We run a web shop for machine builders and want our own compact pneumatic cylinder, double acting, for clamping, pressing and lifting in cramped machines.
It ships singly by parcel, and today's returns are mostly leaking seals, wrong mounting versions and damaged protruding parts.

1. Stroke: 25 mm, never short and at most 1 mm over.
2. Force at 6 bar, after friction: at least 680 N pushing and 550 N pulling. It works from 0.5 to 10 bar and withstands 15 bar in a proof test.
3. It stops a 4 kg load from 500 mm/s at either end, with no outside damper. The customer's machine guides the load, so the rod takes no side load.
4. Room: 80 mm long with the rod in, and 60 by 65 mm across. Mass at most 400 g.
5. Mounting: four M5 socket-head screws on a 40 mm square, put in from either end, heads below the surface. One stock item covers both ways.
6. The load is fastened by an M8 screw reaching 13 mm into the rod. A 14 mm spanner must hold the rod meanwhile.
7. Air: two R1/8 taper fittings, both on the same side.
8. Optional end signals from the 4 mm round magnetic switches that we already sell. They slide in lengthwise and lock with their own screw, on any of the four sides.
9. Indoor use, -10 to 70 °C, filtered air.
10. Nothing fragile stands out in the parcel. Customers can replace the moving seals and any end seals with hand tools.
11. Our 28 by 12 mm rating label stays readable with switches fitted.
12. Volume: 50,000 a year. A mid-priced product: cost matters, but leaks cost us more.

The designer's answer:

**Force, bolts and bore**

The force and the bolt square settle the bore between them. At 6 bar a 32 mm piston pushes 804 mm² × 0.6 MPa = 483 N, which is too little. A 50 mm bore has a radius of 25 mm, and the edge of a 5.5 mm bolt hole on the 40 mm square lies 25.5 mm from the axis, so only half a millimetre of wall would remain. A 40 mm bore gives 1,257 mm² × 0.6 = 754 N. With a 16 mm rod the pull is 1,056 × 0.6 = 633 N. About a tenth is left for friction on the push.

The hardest load is the stop, not the air. The payload and about 0.12 kg of moving parts carry ½ × 4.12 × 0.5² = 0.52 J. At 10 bar the air adds 1,257 N of push while the stop gives way. If an elastic pad yields 0.42 mm, the peak is 2 × (0.52 + 1.257 × 0.42) / 0.42 = 5.0 kN. That yield is an estimate still to be tested, but I size everything for 5 kN at both ends.

Air cushions would be gentler, but a plunger and its pocket need some 10 mm at each end. That turns a 75 mm cylinder into one of about 95 mm, against a limit of 80. Elastic pads stand out 1 mm each, so I take pads.

**One open end**

The body could be a tube with a cover at each end. A rear plug needs a 5 mm flange, a ring groove of 1.85 mm and, to clear the counterbores as at the front, 7.5 mm of metal behind it, 14.35 mm in all. A solid rear end takes 6.3 mm, and it has no second seal to leak. The tube would make the cylinder 83 mm long, over the limit of 80, and leaks are what come back, so I bore the body blind from the front. The price is about 73 cm³ of metal turned into chips.

The body is aluminium 6063-T6. In steel its roughly 79 cm³ would weigh 620 g, over the limit for the whole cylinder. At 50,000 a year an extrusion die pays, and one section carries the bolt holes, switch grooves and port rib along the full length. The saw, lathe and mill do the rest, and hard anodising gives the honed bore its running surface.

The section follows from its neighbours. The sides are 51 mm apart, but a 9 mm counterbore for an M5 head reaches 24.5 mm from the middle and would leave only 1 mm outside it. Each corner therefore grows a lobe of 6 mm radius, concentric with its bolt, which leaves 1.5 mm outside the counterbore; towards the nearest switch groove there are 1.7 mm. Counterbores 5.5 mm deep at both ends sink a 5 mm head by 0.5 mm. The flat sides also leave just 5.5 mm over the bore, too little for a fitting's thread, so a rib rises to 31 mm from the axis. Its Rp1/8 ports have 7.4 mm of thread. Eight grooves of 4.2 mm, two on each side, take the switches.

Each port leads through a 3 mm drilling. At about 0.16 litres a second for each mm², it can pass roughly 0.16 × 7.1 = 1.1 litres of chamber air a second, and the piston sweeps 0.63 at 500 mm/s.

**Where the stops land**

The rear wall is 4.5 mm thick. Taken as a clamped plate of 20 mm radius, with 5 kN on a ring of 11 mm radius, its edge sees 6 × (5,000 / 4π) × (1 − 11²/20²) / 4.5² = 82 MPa. A 2 mm corner radius leads that round into the tube. Beside the drilling I expect about 120 MPa, against a yield of at least 170. But the blow comes with every stroke, so fatigue decides, and that isn't shown: the stress at the drilling's edge must be worked out against the alloy's fatigue strength before release, and the wall thickened if it falls short.

At the front a turned collar guides the rod and closes the bore. A screwed collar would need a large thread in a thin wall, and something to lock it. A DIN 472 ring for a 42 mm bore needs one groove and comes out with pliers, which suits seal changes. The ring bears on about 157 mm² of groove wall, so 5 kN presses with 32 MPa. Ahead of the groove stand 7.5 mm of metal, where the standard asks for 3.8.

The wall outside the ring groove is the thinnest that carries the blow. The blow puts 36 N on each millimetre round the groove, about 0.6 mm inside that wall. With flat sides 48 mm apart, only 1.0 mm would remain beside each switch groove. A wall that thin all round would see 36 / 1.0 + 6 × 36 × (0.6 + 0.5) / 1.0² = 274 MPa, above the least yield of 170. At 51 mm the sides leave 2.4 mm, which sees 36 / 2.4 + 6 × 36 × (0.6 + 1.2) / 2.4² = 83 MPa. This costs 30 g and sets the switches 1.3 mm further from the magnet.

The front counterbores, held in place by the bolt square, would leave 1.5 mm outside a groove at their own depth. By the same sum that is 154 MPa, too near the yield. The ring therefore sits 2 mm deeper than their floors, with 2.5 mm of metal between floor and groove. The front port stands further back to make room, so the body grows no longer.

These sums leave out the groove's sharp corner, where a crack could start after many stops. If the wall gives way, the air can throw out collar and rod at anyone in front, so the corner's notch stress must be worked out against the alloy's fatigue strength too, and the corner must pass an endurance test before release.

**Keeping seals off edges**

The piston seal must pass the front drilling when it goes in. Fitted, it measures about 41.2 mm, so the bore is eased to 41.5 mm there and a 20 degree taper closes down to 40 mm behind it. In use the seal stays between 10.6 and 39.7 mm from the rear face, and the drillings end at 9.5 and start at 47 mm. The taper begins at 44.4 mm, so the piston's front land leaves the tight bore for the last 2.4 mm of the stroke; the two lands behind it stay in and keep the piston centred. The collar's O-ring also has to cross the ring groove, so the mouth and the groove's inner edge are tapered. The groove's loaded edge stays sharp, so an O-ring that has been pulled out past it should be replaced.

The rod is C45, ground and hard chromed. It runs directly in the anodised 6061-T6 collar, with 0.04 to 0.08 mm of play. The piston's lands, 39.8 mm across, run in the greased bore with no wear ring. A bush and a wear ring would bear side loads better, but the brief keeps those away, so I save both.

The piston, also 6061-T6, screws onto an M10 × 1.25 end against the rod's shoulder, with thread lock. At 20 N m it clamps with 20 / (0.2 × 0.010) = 10 kN, twice the blow. The rod's narrowest section there, 8.1 mm, carries 10,000 / 51.5 = 194 MPa. About half the torque twists it as well, which makes √(194² + 3 × 96²) = 255 MPa, against a yield of 305 for normalised C45. The piston holds a bought seal, a split magnet ring and two TPU pads, which snap into dovetailed seats. Slots in the pads let air under the whole face, so that the cylinder starts at low pressure.

The magnet's middle travels from 17.5 to 43 mm from the rear face, well inside the grooves. The cylinder itself holds no wiring.

**Putting it together, and opening it again**

The small O-ring goes onto the rod over a sleeve that covers the thread. The piston is screwed on, with both parts held by their flats, and then magnet, seal and pads go on. The collar, with its own two seals, slides over the rod's narrowed tip. The whole cartridge enters the body, the ring snaps in, and the label wraps one lobe beside the rib, clear of the switch grooves.

For service, with the air shut off and both ports vented, the ring comes out, and a screw in the rod's end pulls out piston and collar together. The static O-ring between rod and piston sits behind thread lock and isn't meant for routine replacement.

**Against the brief**

1. Stroke: 25.5 mm nominal, the middle of the band. The spread from moulded pads, and their give under pressure, are to be tested.
2. Force: 754 N and 633 N before friction. Both forces after friction, starting at 0.5 bar and the 15 bar proof are to be tested.
3. Stops: sized for 0.52 J, with the wall at about 0.7 of its yield beside the rear drilling and half at the ring groove, its sharp corner left out. Fatigue is still to be worked out at both. Pad stiffness from -10 to 70 °C and endurance are to be tested, the ring groove's corner first and before release.
4. Room and mass: met on room, at 75 mm long and 52.1 by 57 mm across, label included. Mass is estimated at 375 g, to be weighed.
5. Mounting: met from both ends.
6. Rod end: met, with 13 mm of thread at full depth. The 14 mm flats start 1.5 mm ahead of the body and are 9 mm long, so the spanner may be no thicker than that once the load covers the tip. Common 14 mm spanners are some 6 to 8 mm thick at the jaw; flats of 5.5 mm would shut them out.
7. Ports: met, both in the rib.
8. Switches: met for fit on all four sides. Switching points are to be tested.
9. Temperature: nitrile seals and TPU are chosen for it; to be tested.
10. Parcel and service: with the rod in, only 10.5 mm of steel stands out, but nothing except seal friction keeps it in on the way. The packing must hold it, and no such holder is in the model yet. A parcel drop is to be tested. The seals named come out with pliers, a screw and a pick.
11. Label: it fits, clear of the switch grooves. How well it reads round a 6 mm radius is to be tested.
12. Cost: not costed. The processes suit 50,000 a year.

design.py (build123d, millimetres) builds the pieces and their assembly, and ends with product, the parts list, where each made piece names the folder of its shop programs. Its other words: bodies: what moves as one, the first standing still; joins: how the copies of a body hold; joints: a tree, each at 0 in the pose drawn; stops: copies that meet at the end of a range; order: each copy with the way it comes from, and how far; show: about six seconds of the product at work; stands: false if it is held, hung or bolted down; mounted: what a wall, door or bench holds; tube: a soft hose that may be pinched shut; part_of: the larger machine; yearly: how many are made in a year; spec: the ratings, loads, sizes and flows of such a product; drives: what moves each axis; tools: tool points with their payload; tolerances: datums, sizes and fits that matter, by piece.

FILE: design.py
"""Compact double-acting air cylinder, bore 40, stroke 25, with bumpers and a piston magnet."""
import math

from build123d import *


# Every piece is built along its own z, which is the bore's axis.
BORE = 40
STROKE = 25  # +1/0
TRAVEL = STROKE + 0.5  # bumper to bumper: the middle of the stroke's tolerance
EDGE = 0.3  # broken edges
LEAD = 0.5  # lead-in chamfers
LEAD_ANGLE = 30  # of the tapers that seals pass
LEAD_SLOPE = math.tan(math.radians(LEAD_ANGLE))
SEAL_LEAD = 0.4  # a side: such a taper opens wider than the O-ring that enters it
SEAL_LEAD_L = SEAL_LEAD / LEAD_SLOPE
SEAL_PRESS = 0.3  # free lips and crowns stand out by this

# Body: extruded section
BODY_L = 39.5 + STROKE
BODY_W = 52  # over the lobes
SIDE_W = 51  # over the flat sides; leaves 2.4 between switch grooves and ring groove
LOBE_R = 6
LOBE_FOOT = 15.7  # where a lobe's flank leaves the side, from the middle
LOBE_TOP = 17.2  # where it meets the lobe's top
RIB_W = 15  # at its top
RIB_FOOT_W = 16
RIB_TOP = BODY_W / 2 + 5
BLEND_R = 0.5  # corners of rib and lobes
SWITCH_D = 4.2  # round grooves for 4 mm cylinder switches
SWITCH_PITCH = 25
SWITCH_CENTRE = 23.6  # from the axis
SWITCH_MOUTH = 3.4
SWITCH_LIP_R = 0.25
BOLT_PITCH = 40
BOLT_HOLE = 5.5  # ISO 273 clearance for M5
CBORE_D = 9  # for ISO 4762 M5 heads
CBORE_DEPTH = 5.5  # at both ends
CBORE_EDGE = 0.2
RELIEF_D = 16  # shallow arc on the rib's rear end
RELIEF_X = 35
RELIEF_DEPTH = 0.2

# Body: the rear wall is left standing in the extrusion, between the recess and the blind bore
RECESS_D = 40
RECESS_DEPTH = 1.8
RECESS_R = 1.2
FLOOR_Z = 6.3  # a wall of 4.5
FLOOR_R = 2  # carries the blow of each stop round the corner
RUN_OUT_D = BORE + 0.4  # for the hone; the rear passage opens into it
RUN_OUT_Z = FLOOR_Z + 3
RUN_OUT_LEAD_L = (RUN_OUT_D - BORE) / 2 / LEAD_SLOPE

# Body: the open end
SEAT_D = 42  # for the collar
SEAT_PLAY = 0.08
RING_GROOVE_D = 44.5  # DIN 472 for a 42 bore
RING_GROOVE_W = 1.85
RING_EDGE = 7.5  # 2 deeper than the counterbores; DIN 472 asks for 3.8
RING_Z = BODY_L - RING_EDGE - RING_GROOVE_W
EASED_D = 41.5  # the piston seal, 41.2 over when fitted, passes the front passage untouched
SHOULDER_L = (SEAT_D - EASED_D) / 2 / LEAD_SLOPE  # a cone: the seal's first lead-in and the collar's stop
BORE_LEAD_ANGLE = 20  # of the taper that closes the seal down to the bore
BORE_LEAD_L = (EASED_D - BORE) / 2 / math.tan(math.radians(BORE_LEAD_ANGLE))

# Body: air ports
PORT_D = 9.728
PORT_PITCH = 0.907  # 28 threads an inch
PORT_THREAD_L = 7.4  # the longest useful thread of an R1/8 fitting
PORT_DRILL = 8.6
PORT_DEPTH = 8.8  # to a flat floor
PORT_ZS = (8, BODY_L - 16)
PASSAGE_D = 3
BORE_LEAD_Z = PORT_ZS[1] - PASSAGE_D / 2 - 0.5  # the eased part ends here, ahead of the piston seal's travel
DRILL_POINT = 140

# O-rings and their grooves: 20% squeeze
CORD = 1.5
GASKET_ID = 39
PISTON_GASKET_ID = 8
GLAND_DEPTH = 1.2
GLAND_W = 2

# Bumpers of 85 Shore A, snapped into dovetailed seats
BUMPER_OD = 28
BUMPER_ID = 18
BUMPER_T = 2
BUMPER_SEAT = 1
DOVETAIL = 25  # degrees
DOVETAIL_R = 0.2  # in the seat's corner
BUMPER_DRAFT = 2
VENT_W = 2  # four slots let air under the seated bumper
VENT_DEPTH = 0.4
VENTS = 4

# Piston
PISTON_D = BORE - 0.2
PISTON_L = 14
PISTON_STEP_D = 36  # leaves the rear passage open
PISTON_STEP_L = 2
PISTON_FLATS = 32  # on the step, to tighten the piston by
PISTON_SEAL_ID = 32
PISTON_SEAL_W = 3
PISTON_SEAL_GROOVE_W = 3.6  # filled to 82%
PISTON_SEAL_Z = 5.1  # middle
MAGNET_OD = 39
MAGNET_ID = 31
MAGNET_W = 4
MAGNET_SPLIT = 1
MAGNET_GROOVE_W = MAGNET_W + 0.2
MAGNET_Z = 10.2  # middle
PISTON_AT = FLOOR_Z + BUMPER_T - BUMPER_SEAT

# The piston is screwed onto the rod's shoulder with thread lock, at 20 N m.
# That clamps with 10 kN, twice the blow of a stop; the piston's thread strips at 27 kN.
SPIGOT_THREAD = 10  # M10 x 1.25
SPIGOT_PITCH = 1.25
SPIGOT_L = PISTON_L - BUMPER_SEAT  # ends flush with the piston
PILOT_D = 10.5  # centres the piston and is its gasket's bore
PILOT_PLAY = 0.02
PILOT_L = 2
PILOT_DEPTH = 4.5  # in the piston
SHOULDER_R = 0.4
UNDERCUT_D = PILOT_D - 2 * GLAND_DEPTH  # the thread runs out into the gasket's groove
UNDERCUT_W = 2.2
UNDERCUT_R = 0.5
SPIGOT_THREAD_L = SPIGOT_L - PILOT_L - UNDERCUT_W
THREAD_LEAD = 0.8  # to the thread's root

# Piston rod
ROD_D = 16
ROD_PLAY = 0.08  # half of it is taken up by the chrome
ROD_OUT = 10.5  # ahead of the front face, retracted
NECK_D = 15.4  # keeps the flats' edges off the rod seal
NECK_L = 9.5
NECK_LEAD_L = (ROD_D - ROD_PLAY - NECK_D) / 2 / LEAD_SLOPE
FLATS = 14  # for a 14 mm spanner
FLATS_L = 9  # common spanners are 6 to 8 thick
ROD_THREAD = 8  # M8 x 1.25
ROD_PITCH = 1.25
ROD_THREAD_L = 13  # of full thread
ROD_TAP_L = ROD_THREAD_L + 2  # with the lead of a bottoming tap
ROD_DRILL = 6.8
ROD_DRILL_L = 17
ROD_L = BODY_L + ROD_OUT - PISTON_AT

# Retaining ring DIN 472 42 x 1.75
RING_T = 1.75
RING_LUG = 5.9
RING_B = 4.1
RING_HOLE = 2.5
RING_GAP = 10  # seated; closing the ring to the seat's diameter takes 7.9 of it
RING_AT = BODY_L - RING_EDGE - RING_T  # against the groove's loaded wall

# Collar and rod seal; the air holds the collar against the ring
COLLAR_AT = PISTON_AT + PISTON_L - BUMPER_SEAT + BUMPER_T + TRAVEL
COLLAR_FLOAT = 0.2  # off the body's shoulder, so that the ring always goes in
PLUG_D = SEAT_D - SEAT_PLAY
FLANGE_T = 5
HUB_D = 32  # leaves the front passage open
HUB_L = RING_AT - FLANGE_T - COLLAR_AT
COLLAR_SEAT_Z = RING_AT - FLANGE_T + (SEAL_LEAD + SEAT_PLAY / 2) / LEAD_SLOPE - COLLAR_FLOAT  # the flange's chamfer nests in the shoulder
NOSE_D = 28
COLLAR_L = BODY_L - 0.5 - COLLAR_AT
COLLAR_GLAND_Z = HUB_L + 1.7
GLAND_D = SEAT_D - 2 * GLAND_DEPTH
ROD_SEAL_OD = 22
ROD_SEAL_H = 4
ROD_SEAL_GROOVE_W = 4.5
ROD_SEAL_HEEL_Z = COLLAR_L - 1.5

# Coats in microns, and fits to ISO 286. Limits hold on the anodised piece: half of that coat grows outward,
# and the programs allow for it. The rod's shank alone is gauged as ground, before its chrome
BODY_COAT, COLLAR_COAT, ROD_COAT = 25, 10, 20
BORE_FIT, LAND_FIT = "H9", "h8"
SEAT_FIT, PLUG_FIT = "H8", "h7"  # 0.08 to 0.14 of play; the gasket is squeezed by 12 to 26%
GUIDE_FIT, SHANK_FIT = "H8", "h6"  # 0.04 to 0.08 of play on the chrome
PILOT_FIT, SPIGOT_FIT = "H7", "h7"
RING_GROOVE_FIT = "H10"  # within the H12 of DIN 472
GLAND_FIT = "js9"  # the roots of all seal grooves

# Rating label, without its print
LABEL_L = 28
LABEL_T = 0.1
LABEL_AT = 19
LABEL_FROM = 16  # edge on the lobe's flank, from the middle
LABEL_TO = 21.5  # edge on the far side of the lobe

BASE = (Align.CENTER, Align.CENTER, Align.MIN)
CORNER = (Align.MIN, Align.MIN)


def disc(d, z, length, mode=Mode.ADD):
    """A round step or hole from z upward."""
    with Locations((0, 0, z)):
        Cylinder(d / 2, length, align=BASE, mode=mode)


def taper(lower_d, upper_d, z, length, mode=Mode.ADD):
    """A cone or conical hole from z upward."""
    with Locations((0, 0, z)):
        Cone(lower_d / 2, upper_d / 2, length, align=BASE, mode=mode)


def groove(inner_d, outer_d, z, width, root_r=0):
    """A groove round the axis, from z upward."""
    with BuildSketch(Plane.XZ) as section:
        with Locations((inner_d / 2, z)):
            Rectangle((outer_d - inner_d) / 2, width, align=CORNER)
        if root_r:
            fillet(section.vertices().group_by(Axis.X)[0], root_r)
    return section.sketch


def rims(part, *places):
    """The circular edges round the axis at the given (diameter, z)."""
    return [e for e in part.edges().filter_by(GeomType.CIRCLE) for d, z in places
            if abs(2 * e.radius - d) < 1e-3 and (e.arc_center - Vector(0, 0, z)).length < 1e-3]


def point_length(d):
    return d / 2 / math.tan(math.radians(DRILL_POINT / 2))


def tapped_hole(major, thread_l, drill, depth, point=0, mouth=EDGE):
    """Half section of a blind tapped hole with its mouth at z = 0, running to -z."""
    with BuildSketch(Plane.XZ) as section:
        Polygon((0, 0), (0, -depth - point), (drill / 2, -depth), (drill / 2, -thread_l),
                (major / 2, -thread_l), (major / 2, -mouth), (major / 2 + mouth, 0), align=None)
    return section.sketch


def lobed_square():
    """The square tube with a lobe on each corner."""
    side, top = SIDE_W / 2, BODY_W / 2
    with BuildSketch() as outline:
        Rectangle(SIDE_W, SIDE_W)
        with PolarLocations(0, 4):
            Polygon((LOBE_FOOT, LOBE_FOOT), (side, LOBE_FOOT), (top, LOBE_TOP), (top, top), (LOBE_TOP, top), (LOBE_FOOT, side), align=None)
        corners = outline.vertices().group_by(lambda v: round(math.hypot(v.X, v.Y), 3))
        fillet(corners[-1], LOBE_R)
        fillet([v for v in outline.vertices() if min(abs(v.X), abs(v.Y)) < LOBE_TOP + 0.01], BLEND_R)
    return outline.sketch


def body_section():
    """What the die extrudes: lobes, port rib, switch grooves and bolt holes."""
    with BuildSketch() as switch_grooves:
        with Locations((SWITCH_CENTRE, SWITCH_PITCH / 2), (SWITCH_CENTRE, -SWITCH_PITCH / 2)):
            Circle(SWITCH_D / 2)
            Rectangle(SWITCH_D, SWITCH_MOUTH, align=(Align.MIN, Align.CENTER))
    with BuildSketch() as section:
        add(lobed_square())
        Polygon((SIDE_W / 2, -RIB_FOOT_W / 2), (RIB_TOP, -RIB_W / 2), (RIB_TOP, RIB_W / 2), (SIDE_W / 2, RIB_FOOT_W / 2), align=None)
        fillet([v for v in section.vertices() if abs(v.Y) < RIB_FOOT_W / 2 + 0.01], BLEND_R)
        with PolarLocations(0, 4):
            add(switch_grooves.sketch, mode=Mode.SUBTRACT)
        lips = [v for v in section.vertices() if abs(abs(min(abs(v.X), abs(v.Y)) - SWITCH_PITCH / 2) - SWITCH_MOUTH / 2) < 0.01]
        fillet(lips, SWITCH_LIP_R)
        with GridLocations(BOLT_PITCH, BOLT_PITCH, 2, 2):
            Circle(BOLT_HOLE / 2, mode=Mode.SUBTRACT)
    return section.sketch


def make_body():
    with BuildPart() as port:
        revolve(tapped_hole(PORT_D, PORT_THREAD_L, PORT_DRILL, PORT_DEPTH), Axis.Z)
        disc(PASSAGE_D, -RIB_TOP, RIB_TOP - PORT_DEPTH)
    with BuildPart() as body:
        extrude(body_section(), amount=BODY_L)
        # recess in the rear face
        disc(RECESS_D, 0, RECESS_DEPTH, Mode.SUBTRACT)
        fillet(rims(body, (RECESS_D, RECESS_DEPTH)), RECESS_R)
        # blind bore, with a rounded run-out at its floor
        disc(BORE, FLOOR_Z, BODY_L - FLOOR_Z, Mode.SUBTRACT)
        disc(RUN_OUT_D, FLOOR_Z, RUN_OUT_Z - FLOOR_Z, Mode.SUBTRACT)
        taper(RUN_OUT_D, BORE, RUN_OUT_Z, RUN_OUT_LEAD_L, Mode.SUBTRACT)
        fillet(rims(body, (RUN_OUT_D, FLOOR_Z)), FLOOR_R)
        # front end: the piston seal's lead-in, the collar's shoulder and seat, and the ring groove
        taper(BORE, EASED_D, BORE_LEAD_Z - BORE_LEAD_L, BORE_LEAD_L, Mode.SUBTRACT)
        disc(EASED_D, BORE_LEAD_Z, BODY_L - BORE_LEAD_Z, Mode.SUBTRACT)
        taper(EASED_D, SEAT_D, COLLAR_SEAT_Z - SHOULDER_L, SHOULDER_L, Mode.SUBTRACT)
        disc(SEAT_D, COLLAR_SEAT_Z, BODY_L - COLLAR_SEAT_Z, Mode.SUBTRACT)
        disc(RING_GROOVE_D, RING_Z, RING_GROOVE_W, Mode.SUBTRACT)
        for z in (RING_Z, BODY_L):  # the gasket meets these edges; the groove's loaded edge stays sharp
            taper(SEAT_D, SEAT_D + 2 * SEAL_LEAD, z - SEAL_LEAD_L, SEAL_LEAD_L, Mode.SUBTRACT)
        # counterbores at both ends
        with Locations(Location((0, 0, 0)), Location((0, 0, BODY_L), (180, 0, 0))):
            with GridLocations(BOLT_PITCH, BOLT_PITCH, 2, 2):
                Cylinder(CBORE_D / 2, CBORE_DEPTH, align=BASE, mode=Mode.SUBTRACT)
                Cone(CBORE_D / 2 + CBORE_EDGE, CBORE_D / 2, CBORE_EDGE, align=BASE, mode=Mode.SUBTRACT)
        with Locations((RELIEF_X, 0, 0)):
            Cylinder(RELIEF_D / 2, RELIEF_DEPTH, align=BASE, mode=Mode.SUBTRACT)
        # air ports in the rib
        with Locations(*[Location((RIB_TOP, 0, z), (0, 90, 0)) for z in PORT_ZS]):
            add(port.part, mode=Mode.SUBTRACT)
    return body.part


def make_collar():
    with BuildPart() as collar:
        disc(HUB_D, 0, HUB_L)
        taper(PLUG_D - 2 * SEAL_LEAD, PLUG_D, HUB_L, SEAL_LEAD_L)
        disc(PLUG_D, HUB_L + SEAL_LEAD_L, FLANGE_T - SEAL_LEAD_L)
        disc(NOSE_D, HUB_L + FLANGE_T, COLLAR_L - HUB_L - FLANGE_T)
        disc(ROD_D, 0, COLLAR_L, Mode.SUBTRACT)
        chamfer(rims(collar, (HUB_D, 0), (NOSE_D, COLLAR_L), (ROD_D, 0)), LEAD)
        chamfer(rims(collar, (ROD_D, COLLAR_L)), EDGE)
        fillet(rims(collar, (HUB_D, HUB_L), (NOSE_D, HUB_L + FLANGE_T)), BLEND_R)
        disc(ROD_SEAL_OD, ROD_SEAL_HEEL_Z - ROD_SEAL_GROOVE_W, ROD_SEAL_GROOVE_W, Mode.SUBTRACT)
        revolve(groove(GLAND_D, SEAT_D, COLLAR_GLAND_Z, GLAND_W), Axis.Z, mode=Mode.SUBTRACT)
    return collar.part


def dovetail_r(height):
    """Radius of a bumper and its seat at a height above the seat's floor."""
    return BUMPER_OD / 2 - height * math.tan(math.radians(DOVETAIL))


def make_piston():
    with BuildPart() as piston:
        disc(PISTON_STEP_D, 0, PISTON_STEP_L)
        disc(PISTON_D, PISTON_STEP_L, PISTON_L - PISTON_STEP_L)
        chamfer(rims(piston, (PISTON_STEP_D, 0), (PISTON_D, PISTON_STEP_L), (PISTON_D, PISTON_L)), EDGE)
        fillet(rims(piston, (PISTON_STEP_D, PISTON_STEP_L)), BLEND_R)
        for root, middle, width in ((PISTON_SEAL_ID, PISTON_SEAL_Z, PISTON_SEAL_GROOVE_W), (MAGNET_ID, MAGNET_Z, MAGNET_GROOVE_W)):
            revolve(groove(root, BORE, middle - width / 2, width), Axis.Z, mode=Mode.SUBTRACT)
        with Locations(Location((0, 0, BUMPER_SEAT), (180, 0, 0)), Location((0, 0, PISTON_L - BUMPER_SEAT))):
            Cone(dovetail_r(0), dovetail_r(BUMPER_SEAT), BUMPER_SEAT, align=BASE, mode=Mode.SUBTRACT)
        fillet(rims(piston, (BUMPER_OD, BUMPER_SEAT), (BUMPER_OD, PISTON_L - BUMPER_SEAT)), DOVETAIL_R)
        # thread and pilot bore for the rod
        disc(SPIGOT_THREAD, 0, PISTON_L, Mode.SUBTRACT)
        chamfer(rims(piston, (SPIGOT_THREAD, BUMPER_SEAT)), EDGE)
        disc(PILOT_D, SPIGOT_L - PILOT_DEPTH, PILOT_DEPTH, Mode.SUBTRACT)
        taper(PILOT_D, PILOT_D + 2 * SEAL_LEAD, SPIGOT_L - SEAL_LEAD_L, SEAL_LEAD_L, Mode.SUBTRACT)
        with PolarLocations(PISTON_FLATS / 2, 2):
            Box(BORE, BORE, PISTON_STEP_L, align=(Align.MIN, Align.CENTER, Align.MIN), mode=Mode.SUBTRACT)
    return piston.part


def make_piston_rod():
    pilot, shank = PILOT_D - PILOT_PLAY, ROD_D - ROD_PLAY
    neck_z = ROD_L - NECK_L
    with BuildPart() as thread:
        revolve(tapped_hole(ROD_THREAD, ROD_TAP_L, ROD_DRILL, ROD_DRILL_L, point_length(ROD_DRILL)), Axis.Z)
    with BuildPart() as rod:
        disc(SPIGOT_THREAD, 0, SPIGOT_L - PILOT_L)
        disc(pilot, SPIGOT_L - PILOT_L, PILOT_L)
        disc(shank, SPIGOT_L, neck_z - NECK_LEAD_L - SPIGOT_L)
        taper(shank, NECK_D, neck_z - NECK_LEAD_L, NECK_LEAD_L)
        disc(NECK_D, neck_z, NECK_L)
        chamfer(rims(rod, (NECK_D, ROD_L)), LEAD)
        chamfer(rims(rod, (SPIGOT_THREAD, 0)), THREAD_LEAD)
        fillet(rims(rod, (pilot, SPIGOT_L)), SHOULDER_R)
        revolve(groove(UNDERCUT_D, ROD_D, SPIGOT_THREAD_L, UNDERCUT_W, UNDERCUT_R), Axis.Z, mode=Mode.SUBTRACT)
        with Locations((0, 0, ROD_L)):
            add(thread.part, mode=Mode.SUBTRACT)
        with Locations((0, 0, ROD_L - FLATS_L)):
            with PolarLocations(FLATS / 2, 2):
                Box(ROD_D, ROD_D, FLATS_L, align=(Align.MIN, Align.CENTER, Align.MIN), mode=Mode.SUBTRACT)
    return rod.part


def make_bumper():
    draft = math.tan(math.radians(BUMPER_DRAFT))
    with BuildPart() as bumper:
        with BuildSketch(Plane.XZ):
            Polygon((BUMPER_ID / 2, 0), (dovetail_r(EDGE), 0), (dovetail_r(EDGE), EDGE), (dovetail_r(BUMPER_T), BUMPER_T),
                    (BUMPER_ID / 2 + BUMPER_T * draft, BUMPER_T), align=None)
        revolve(axis=Axis.Z)
        with Locations((0, 0, BUMPER_T - VENT_DEPTH)):
            with PolarLocations(0, VENTS, start_angle=45):
                Box(BUMPER_OD, VENT_W, VENT_DEPTH, align=(Align.MIN, Align.CENTER, Align.MIN), mode=Mode.SUBTRACT)
    return bumper.part


def make_o_ring(inner_d):
    with BuildPart() as ring:
        Torus((inner_d + CORD) / 2, CORD / 2)
    return ring.part


def make_tube_gasket():
    return make_o_ring(GASKET_ID)


def make_piston_gasket():
    return make_o_ring(PISTON_GASKET_ID)


def make_piston_seal():
    """Two round beads and a waist: it seals both ways. Drawn free, about its middle plane."""
    inner, outer = PISTON_SEAL_ID / 2 - SEAL_PRESS, BORE / 2 + SEAL_PRESS
    with BuildPart() as seal:
        with BuildSketch(Plane.XZ):
            with Locations(((inner + outer) / 2, 0)):
                RectangleRounded(outer - inner, PISTON_SEAL_W, 0.45 * PISTON_SEAL_W)
                with Locations((0, 0.75 * PISTON_SEAL_W), (0, -0.75 * PISTON_SEAL_W)):
                    Circle(PISTON_SEAL_W / 3, mode=Mode.SUBTRACT)
        revolve(axis=Axis.Z)
    return seal.part


def make_rod_seal():
    """U-cup, drawn free, with its heel on z = 0 and its lips toward the pressure at -z."""
    inner, outer, h = ROD_D / 2, ROD_SEAL_OD / 2, ROD_SEAL_H
    middle, lip = (inner + outer) / 2, (outer - inner) / 3
    with BuildPart() as seal:
        with BuildSketch(Plane.XZ):
            Polygon((inner, 0), (inner, -h / 2), (inner - SEAL_PRESS, -0.85 * h), (inner, -h), (inner + lip / 2, -h), (middle - lip / 4, -h / 2),
                    (middle + lip / 4, -h / 2), (outer - lip / 2, -h), (outer, -h), (outer + SEAL_PRESS, -0.85 * h), (outer, -h / 2), (outer, 0), align=None)
        revolve(axis=Axis.Z)
    return seal.part


def make_magnet():
    with BuildPart() as magnet:
        Cylinder(MAGNET_OD / 2, MAGNET_W)
        Cylinder(MAGNET_ID / 2, MAGNET_W, mode=Mode.SUBTRACT)
        Box(MAGNET_OD, MAGNET_SPLIT, MAGNET_W, align=(Align.MIN, Align.CENTER, Align.CENTER), mode=Mode.SUBTRACT)  # the split lets it open over the piston's land
    return magnet.part


def make_retaining_ring():
    """Drawn sprung into its groove, with the gap at -y."""
    outer = RING_GROOVE_D / 2
    reach, across = outer - RING_LUG + RING_HOLE, RING_GAP / 2 + RING_HOLE  # a plier hole from the axis, and from the gap's middle
    turn = math.asin(across / reach)
    with BuildPart() as ring:
        with BuildSketch() as flat:
            Circle(outer + RING_B)
            with Locations((0, -0.2 * RING_B)):
                Circle(outer - 0.8 * RING_B, mode=Mode.SUBTRACT)  # the ring thins toward its lugs
            with Locations(Location((0, 0, 0), (0, 0, math.degrees(turn)))):
                with Locations((-RING_GAP / 4, -outer)):
                    Rectangle(2 * RING_HOLE + RING_GAP / 2, 2 * RING_LUG)
            mirror(about=Plane.YZ)
            Circle(outer, mode=Mode.INTERSECT)
            Rectangle(RING_GAP, 2 * outer, align=(Align.CENTER, Align.MAX), mode=Mode.SUBTRACT)
            fillet(flat.vertices(), 0.2 * RING_B)
            with Locations(*[(side * across, -reach * math.cos(turn)) for side in (-1, 1)]):
                Circle(RING_HOLE / 2, mode=Mode.SUBTRACT)
        extrude(amount=RING_T)
    return ring.part


def make_label():
    """A film wrapped round the upper lobe on the rib's side."""
    with BuildPart() as label:
        with BuildSketch():
            add(lobed_square())
            offset(amount=LABEL_T)
            add(lobed_square(), mode=Mode.SUBTRACT)
            with Locations((LABEL_FROM, -LABEL_TO)):
                Rectangle(BODY_W, BODY_W, align=(Align.MIN, Align.MAX), mode=Mode.INTERSECT)
        extrude(amount=LABEL_L)
    return label.part


AXIS_Z = BODY_W / 2


def at(y, turn=0, flip=False):
    """On the bore's axis, y from the rear face, with the piece's z toward the rod end (flip: toward the rear)."""
    return Location((0, y, AXIS_Z), (90 if flip else -90, 0, turn))


if __name__ == "__main__":
    bumper = make_bumper()
    assembly = Compound(children=[
        at(0) * make_body(),  # Body-1
        at(COLLAR_AT) * make_collar(),  # Collar-1
        at(COLLAR_AT + COLLAR_GLAND_Z + GLAND_W / 2) * make_tube_gasket(),  # Tube gasket-1
        at(COLLAR_AT + ROD_SEAL_HEEL_Z) * make_rod_seal(),  # Rod seal-1
        at(RING_AT, turn=-90) * make_retaining_ring(),  # Retaining ring-1
        at(LABEL_AT) * make_label(),  # Label-1
        at(PISTON_AT) * make_piston_rod(),  # Piston rod-1
        at(PISTON_AT + SPIGOT_THREAD_L + UNDERCUT_W / 2) * make_piston_gasket(),  # Piston gasket-1
        at(PISTON_AT) * make_piston(),  # Piston-1
        at(PISTON_AT + PISTON_SEAL_Z) * make_piston_seal(),  # Piston seal-1
        at(PISTON_AT + MAGNET_Z) * make_magnet(),  # Magnet-1
        at(PISTON_AT + BUMPER_SEAT, flip=True) * bumper,  # Bumper-1
        at(PISTON_AT + PISTON_L - BUMPER_SEAT) * bumper,  # Bumper-2
    ])

WORK_BAR, MOST_BAR, PROOF_BAR = 6, 10, 15
PISTON_AREA = math.pi * BORE**2 / 4
PUSH, MOST_PUSH = (round(PISTON_AREA * bar / 10) for bar in (WORK_BAR, MOST_BAR))
STOP_BLOW = 5000  # N: 0.52 J on a bumper, at 10 bar
FRONT, REAR = [0, 1, 0], [0, -1, 0]
ROD_TIP = [0, BODY_L + ROD_OUT, AXIS_Z]


def spigot_thread(male, start, end):
    return [{"male": male, "d": SPIGOT_THREAD, "pitch": SPIGOT_PITCH, "from": [0, 0, start], "to": [0, 0, end]}]


def fit(d, z, grade, ra, **more):
    """A round face about the piece's axis."""
    return {"at": [0, d / 2, z], "d": d, "size": grade, "ra": ra, **more}


def face(d, z, place):
    """A plane face across the piece's axis, at the diameter d."""
    return {"at": [0, d / 2, z], "place": place}


product = {
    "name": "Compact pneumatic cylinder, double acting, 40 mm bore, 25 mm stroke",
    "yearly": 50000,
    # Seals and O-rings are drawn free, reaching into what squeezes them; the 2 to 3 g of lithium grease is no piece
    "pieces": {
        "Body": {"folder": "body", "material": "aluminium 6063-T6", "finish": "satin anodised aluminium"},
        "Collar": {"folder": "collar", "material": "aluminium 6061-T6", "finish": "satin anodised aluminium"},
        "Piston": {"folder": "piston", "material": "aluminium 6061-T6", "finish": "aluminium", "threads": spigot_thread(False, BUMPER_SEAT, SPIGOT_L - PILOT_DEPTH)},
        "Piston rod": {"folder": "piston_rod", "material": "steel C45", "finish": "hard chrome", "threads": spigot_thread(True, 0, SPIGOT_THREAD_L)},
        "Bumper": {"folder": "bumper", "material": "TPU", "finish": "dark grey plastic"},
        "Tube gasket": {"bought": f"ORING {GASKET_ID}x{CORD}", "material": "rubber NBR", "finish": "black rubber"},
        "Piston gasket": {"bought": f"ORING {PISTON_GASKET_ID}x{CORD}", "material": "rubber NBR", "finish": "black rubber"},
        "Piston seal": {"bought": "pneumatic piston seal 40 x 32 x 3, double acting, NBR", "material": "rubber NBR", "finish": "black rubber", "grams": 1.5},
        "Rod seal": {"bought": "pneumatic rod seal 16 x 22 x 4, U-cup, NBR", "material": "rubber NBR", "finish": "black rubber", "grams": 0.8},
        "Magnet": {"bought": "split piston magnet ring 39 x 31 x 4, rubber-bonded ferrite, magnetised along", "material": "rubber-bonded ferrite", "finish": "dark brown rubber", "grams": 6.3},
        "Retaining ring": {"bought": "bore circlip DIN 472 42 x 1.75, groove 44.5 x 1.85", "material": "spring steel", "finish": "blackened spring steel", "grams": 5.4},
        "Label": {"bought": "self-adhesive silver polyester label 28 x 12", "material": "PET", "finish": "silver plastic", "grams": 0.05},
    },
    "bodies": {
        "tube": ["Body-1", "Collar-1", "Tube gasket-1", "Rod seal-1", "Retaining ring-1", "Label-1"],
        "rod": ["Piston rod-1", "Piston gasket-1", "Piston-1", "Piston seal-1", "Magnet-1", "Bumper-1", "Bumper-2"],
    },
    "joins": [
        ["Piston rod-1", "Piston-1", "glue"],  # anaerobic thread lock in the M10 thread
        ["Bumper-1", "Piston-1", "snap"],
        ["Bumper-2", "Piston-1", "snap"],
        ["Retaining ring-1", "Body-1", "snap"],
        ["Label-1", "Body-1", "glue"],
    ],
    # The rod slides under air and is free to spin. It runs in the anodised collar, and the piston's lands in the greased, hard anodised bore.
    "joints": [{"name": "stroke", "type": "turn-slide", "on": "tube", "moves": "rod", "at": [0, COLLAR_AT, AXIS_Z], "axis": FRONT, "range": {"slide": [0, TRAVEL]}}],
    "stops": [
        {"joint": "stroke.slide", "at": 0, "between": ["Bumper-1", "Body-1"]},
        {"joint": "stroke.slide", "at": TRAVEL, "between": ["Bumper-2", "Collar-1"]},
    ],
    # The only supply is air, 0.5 to 10 bar, from the machine's 5/2 valve: the rear port extends, the front port retracts.
    # rated and peak are the push at 6 and 10 bar; the pull is 633 and 1056 N
    "drives": [{"joint": "stroke.slide", "by": ["Body-1", "Piston-1"], "rated": PUSH, "peak": MOST_PUSH, "speed": 500, "brake": False}],
    "tools": [{"on": "Piston rod-1", "at": ROD_TIP, "payload_kg": 4}],  # what a bumper stops from 500 mm/s; the machine guides it
    "order": [
        {"put": ["Body-1"]},
        {"group": "gland", "steps": [
            {"put": ["Collar-1"]},
            {"put": ["Rod seal-1"], "from": FRONT, "travel": 12},
            {"put": ["Tube gasket-1"], "from": REAR, "travel": 18}]},
        {"group": "cartridge", "steps": [
            {"put": ["Piston rod-1"]},
            {"put": ["Piston gasket-1"], "from": REAR, "travel": 15},  # over a sleeve that covers the thread
            {"put": ["Piston-1"], "from": REAR, "travel": 22},  # screwed on, each piece held by its flats
            {"put": ["Magnet-1"], "from": FRONT, "travel": 64},
            {"put": ["Piston seal-1"], "from": REAR, "travel": 14},
            {"put": ["Bumper-1"], "from": REAR, "travel": 8},
            {"put": ["Bumper-2"], "from": FRONT, "travel": 60},
            {"put": ["@gland"], "from": FRONT, "travel": 34}]},
        {"put": ["@cartridge"], "from": FRONT, "travel": 65},
        {"put": ["Retaining ring-1"], "from": FRONT, "travel": 24},
        {"put": ["Label-1"], "from": [1, 0, 2], "travel": 15},
    ],
    "show": [
        {"move": {"stroke.slide": TRAVEL}, "seconds": 1.2},
        {"move": {"stroke.slide": 0}, "seconds": 1.2},
        {"move": {"stroke.slide": TRAVEL}, "seconds": 0.8},
        {"move": {"stroke.turn": 90}, "seconds": 1},
        {"move": {"stroke.turn": 0}, "seconds": 1},
        {"move": {"stroke.slide": 0}, "seconds": 0.8},
    ],
    "tolerances": {
        "Body": {"general": "ISO 2768-mK", "datums": [[RIB_TOP - 1, 0, BODY_L], [0, BORE / 2, BODY_L / 2], [RIB_TOP, 0, BODY_L / 2]], "features": [
            fit(BORE, BODY_L / 2, BORE_FIT, 0.4),
            fit(SEAT_D, COLLAR_SEAT_Z + 1, SEAT_FIT, 0.8, position=0.03),
            fit(RING_GROOVE_D, RING_Z + RING_GROOVE_W / 2, RING_GROOVE_FIT, 1.6),
            face(RING_GROOVE_D - 1, RING_Z, 0.03),
            face(RING_GROOVE_D - 1, RING_Z + RING_GROOVE_W, 0.03),
            face(BUMPER_ID, FLOOR_Z, 0.1)]},
        "Collar": {"general": "ISO 2768-fH", "datums": [[0, PLUG_D / 2 - 1, HUB_L + FLANGE_T], [0, PLUG_D / 2, HUB_L + FLANGE_T - 0.5]], "features": [
            *[fit(PLUG_D, z, PLUG_FIT, 1.6) for z in (COLLAR_GLAND_Z - 0.5, COLLAR_GLAND_Z + GLAND_W + 0.5)],
            fit(ROD_D, HUB_L / 2, GUIDE_FIT, 0.8, position=0.02),
            fit(GLAND_D, COLLAR_GLAND_Z + GLAND_W / 2, GLAND_FIT, 0.8),
            fit(ROD_SEAL_OD, ROD_SEAL_HEEL_Z - 1, GLAND_FIT.upper(), 0.8),
            face(BUMPER_OD, 0, 0.05)]},
        "Piston": {"general": "ISO 2768-fH", "datums": [[0, ROD_D / 2 - 1, SPIGOT_L], [0, PILOT_D / 2, SPIGOT_L - PILOT_L]], "features": [
            fit(PILOT_D, SPIGOT_L - PILOT_L, PILOT_FIT, 0.8),
            fit(PISTON_D, PISTON_L - 1, LAND_FIT, 0.8, position=0.02),
            fit(PISTON_SEAL_ID, PISTON_SEAL_Z, GLAND_FIT, 0.8),
            face(BUMPER_ID, BUMPER_SEAT, 0.05)]},
        "Piston rod": {"general": "ISO 2768-fH", "datums": [[0, (ROD_D - ROD_PLAY) / 2, ROD_L / 2], [0, PILOT_D / 2 + 1, SPIGOT_L]], "features": [
            fit(ROD_D - ROD_PLAY, ROD_L / 2, SHANK_FIT, 0.2),
            fit(PILOT_D - PILOT_PLAY, SPIGOT_L - PILOT_L / 2, SPIGOT_FIT, 0.8, position=0.03),
            fit(UNDERCUT_D, SPIGOT_THREAD_L + UNDERCUT_W / 2, GLAND_FIT, 0.8)]},
    },
    "stands": False,
    "mounted": ["Body-1"],  # by the machine's four M5 bolts
    "part_of": "production machine",
    "spec": {
        "size": [BODY_W / 2 + RIB_TOP, BODY_L + ROD_OUT, BODY_W],
        "grams": 375,
        "celsius": [-10, 70],
        "mates": [["Body-1", "G1/8"], ["Body-1", f"holes {BOLT_PITCH}"], ["Piston rod-1", f"M{ROD_THREAD}"]],  # G1/8 stands for Rp1/8
        "work": [{"drive": "stroke.slide", "by": "fluid", "out": "stroke.slide", "travel": TRAVEL, "newtons": 680, "rated": PUSH}],
        # Proof pressure, and the blow of a stop at either end of the stroke
        "loads": [{"in": "Body-1", "bar": PROOF_BAR}, *[{"on": "Piston rod-1", "newtons": STOP_BLOW, "way": way, "at": ROD_TIP} for way in (REAR, FRONT)]],
        "flows": [{"of": "air", "bar": MOST_BAR, "in": [RIB_TOP - 2, y, AXIS_Z], "out": [BORE / 2 - 1, y, AXIS_Z], "bore": PASSAGE_D} for y in PORT_ZS],
    },
}
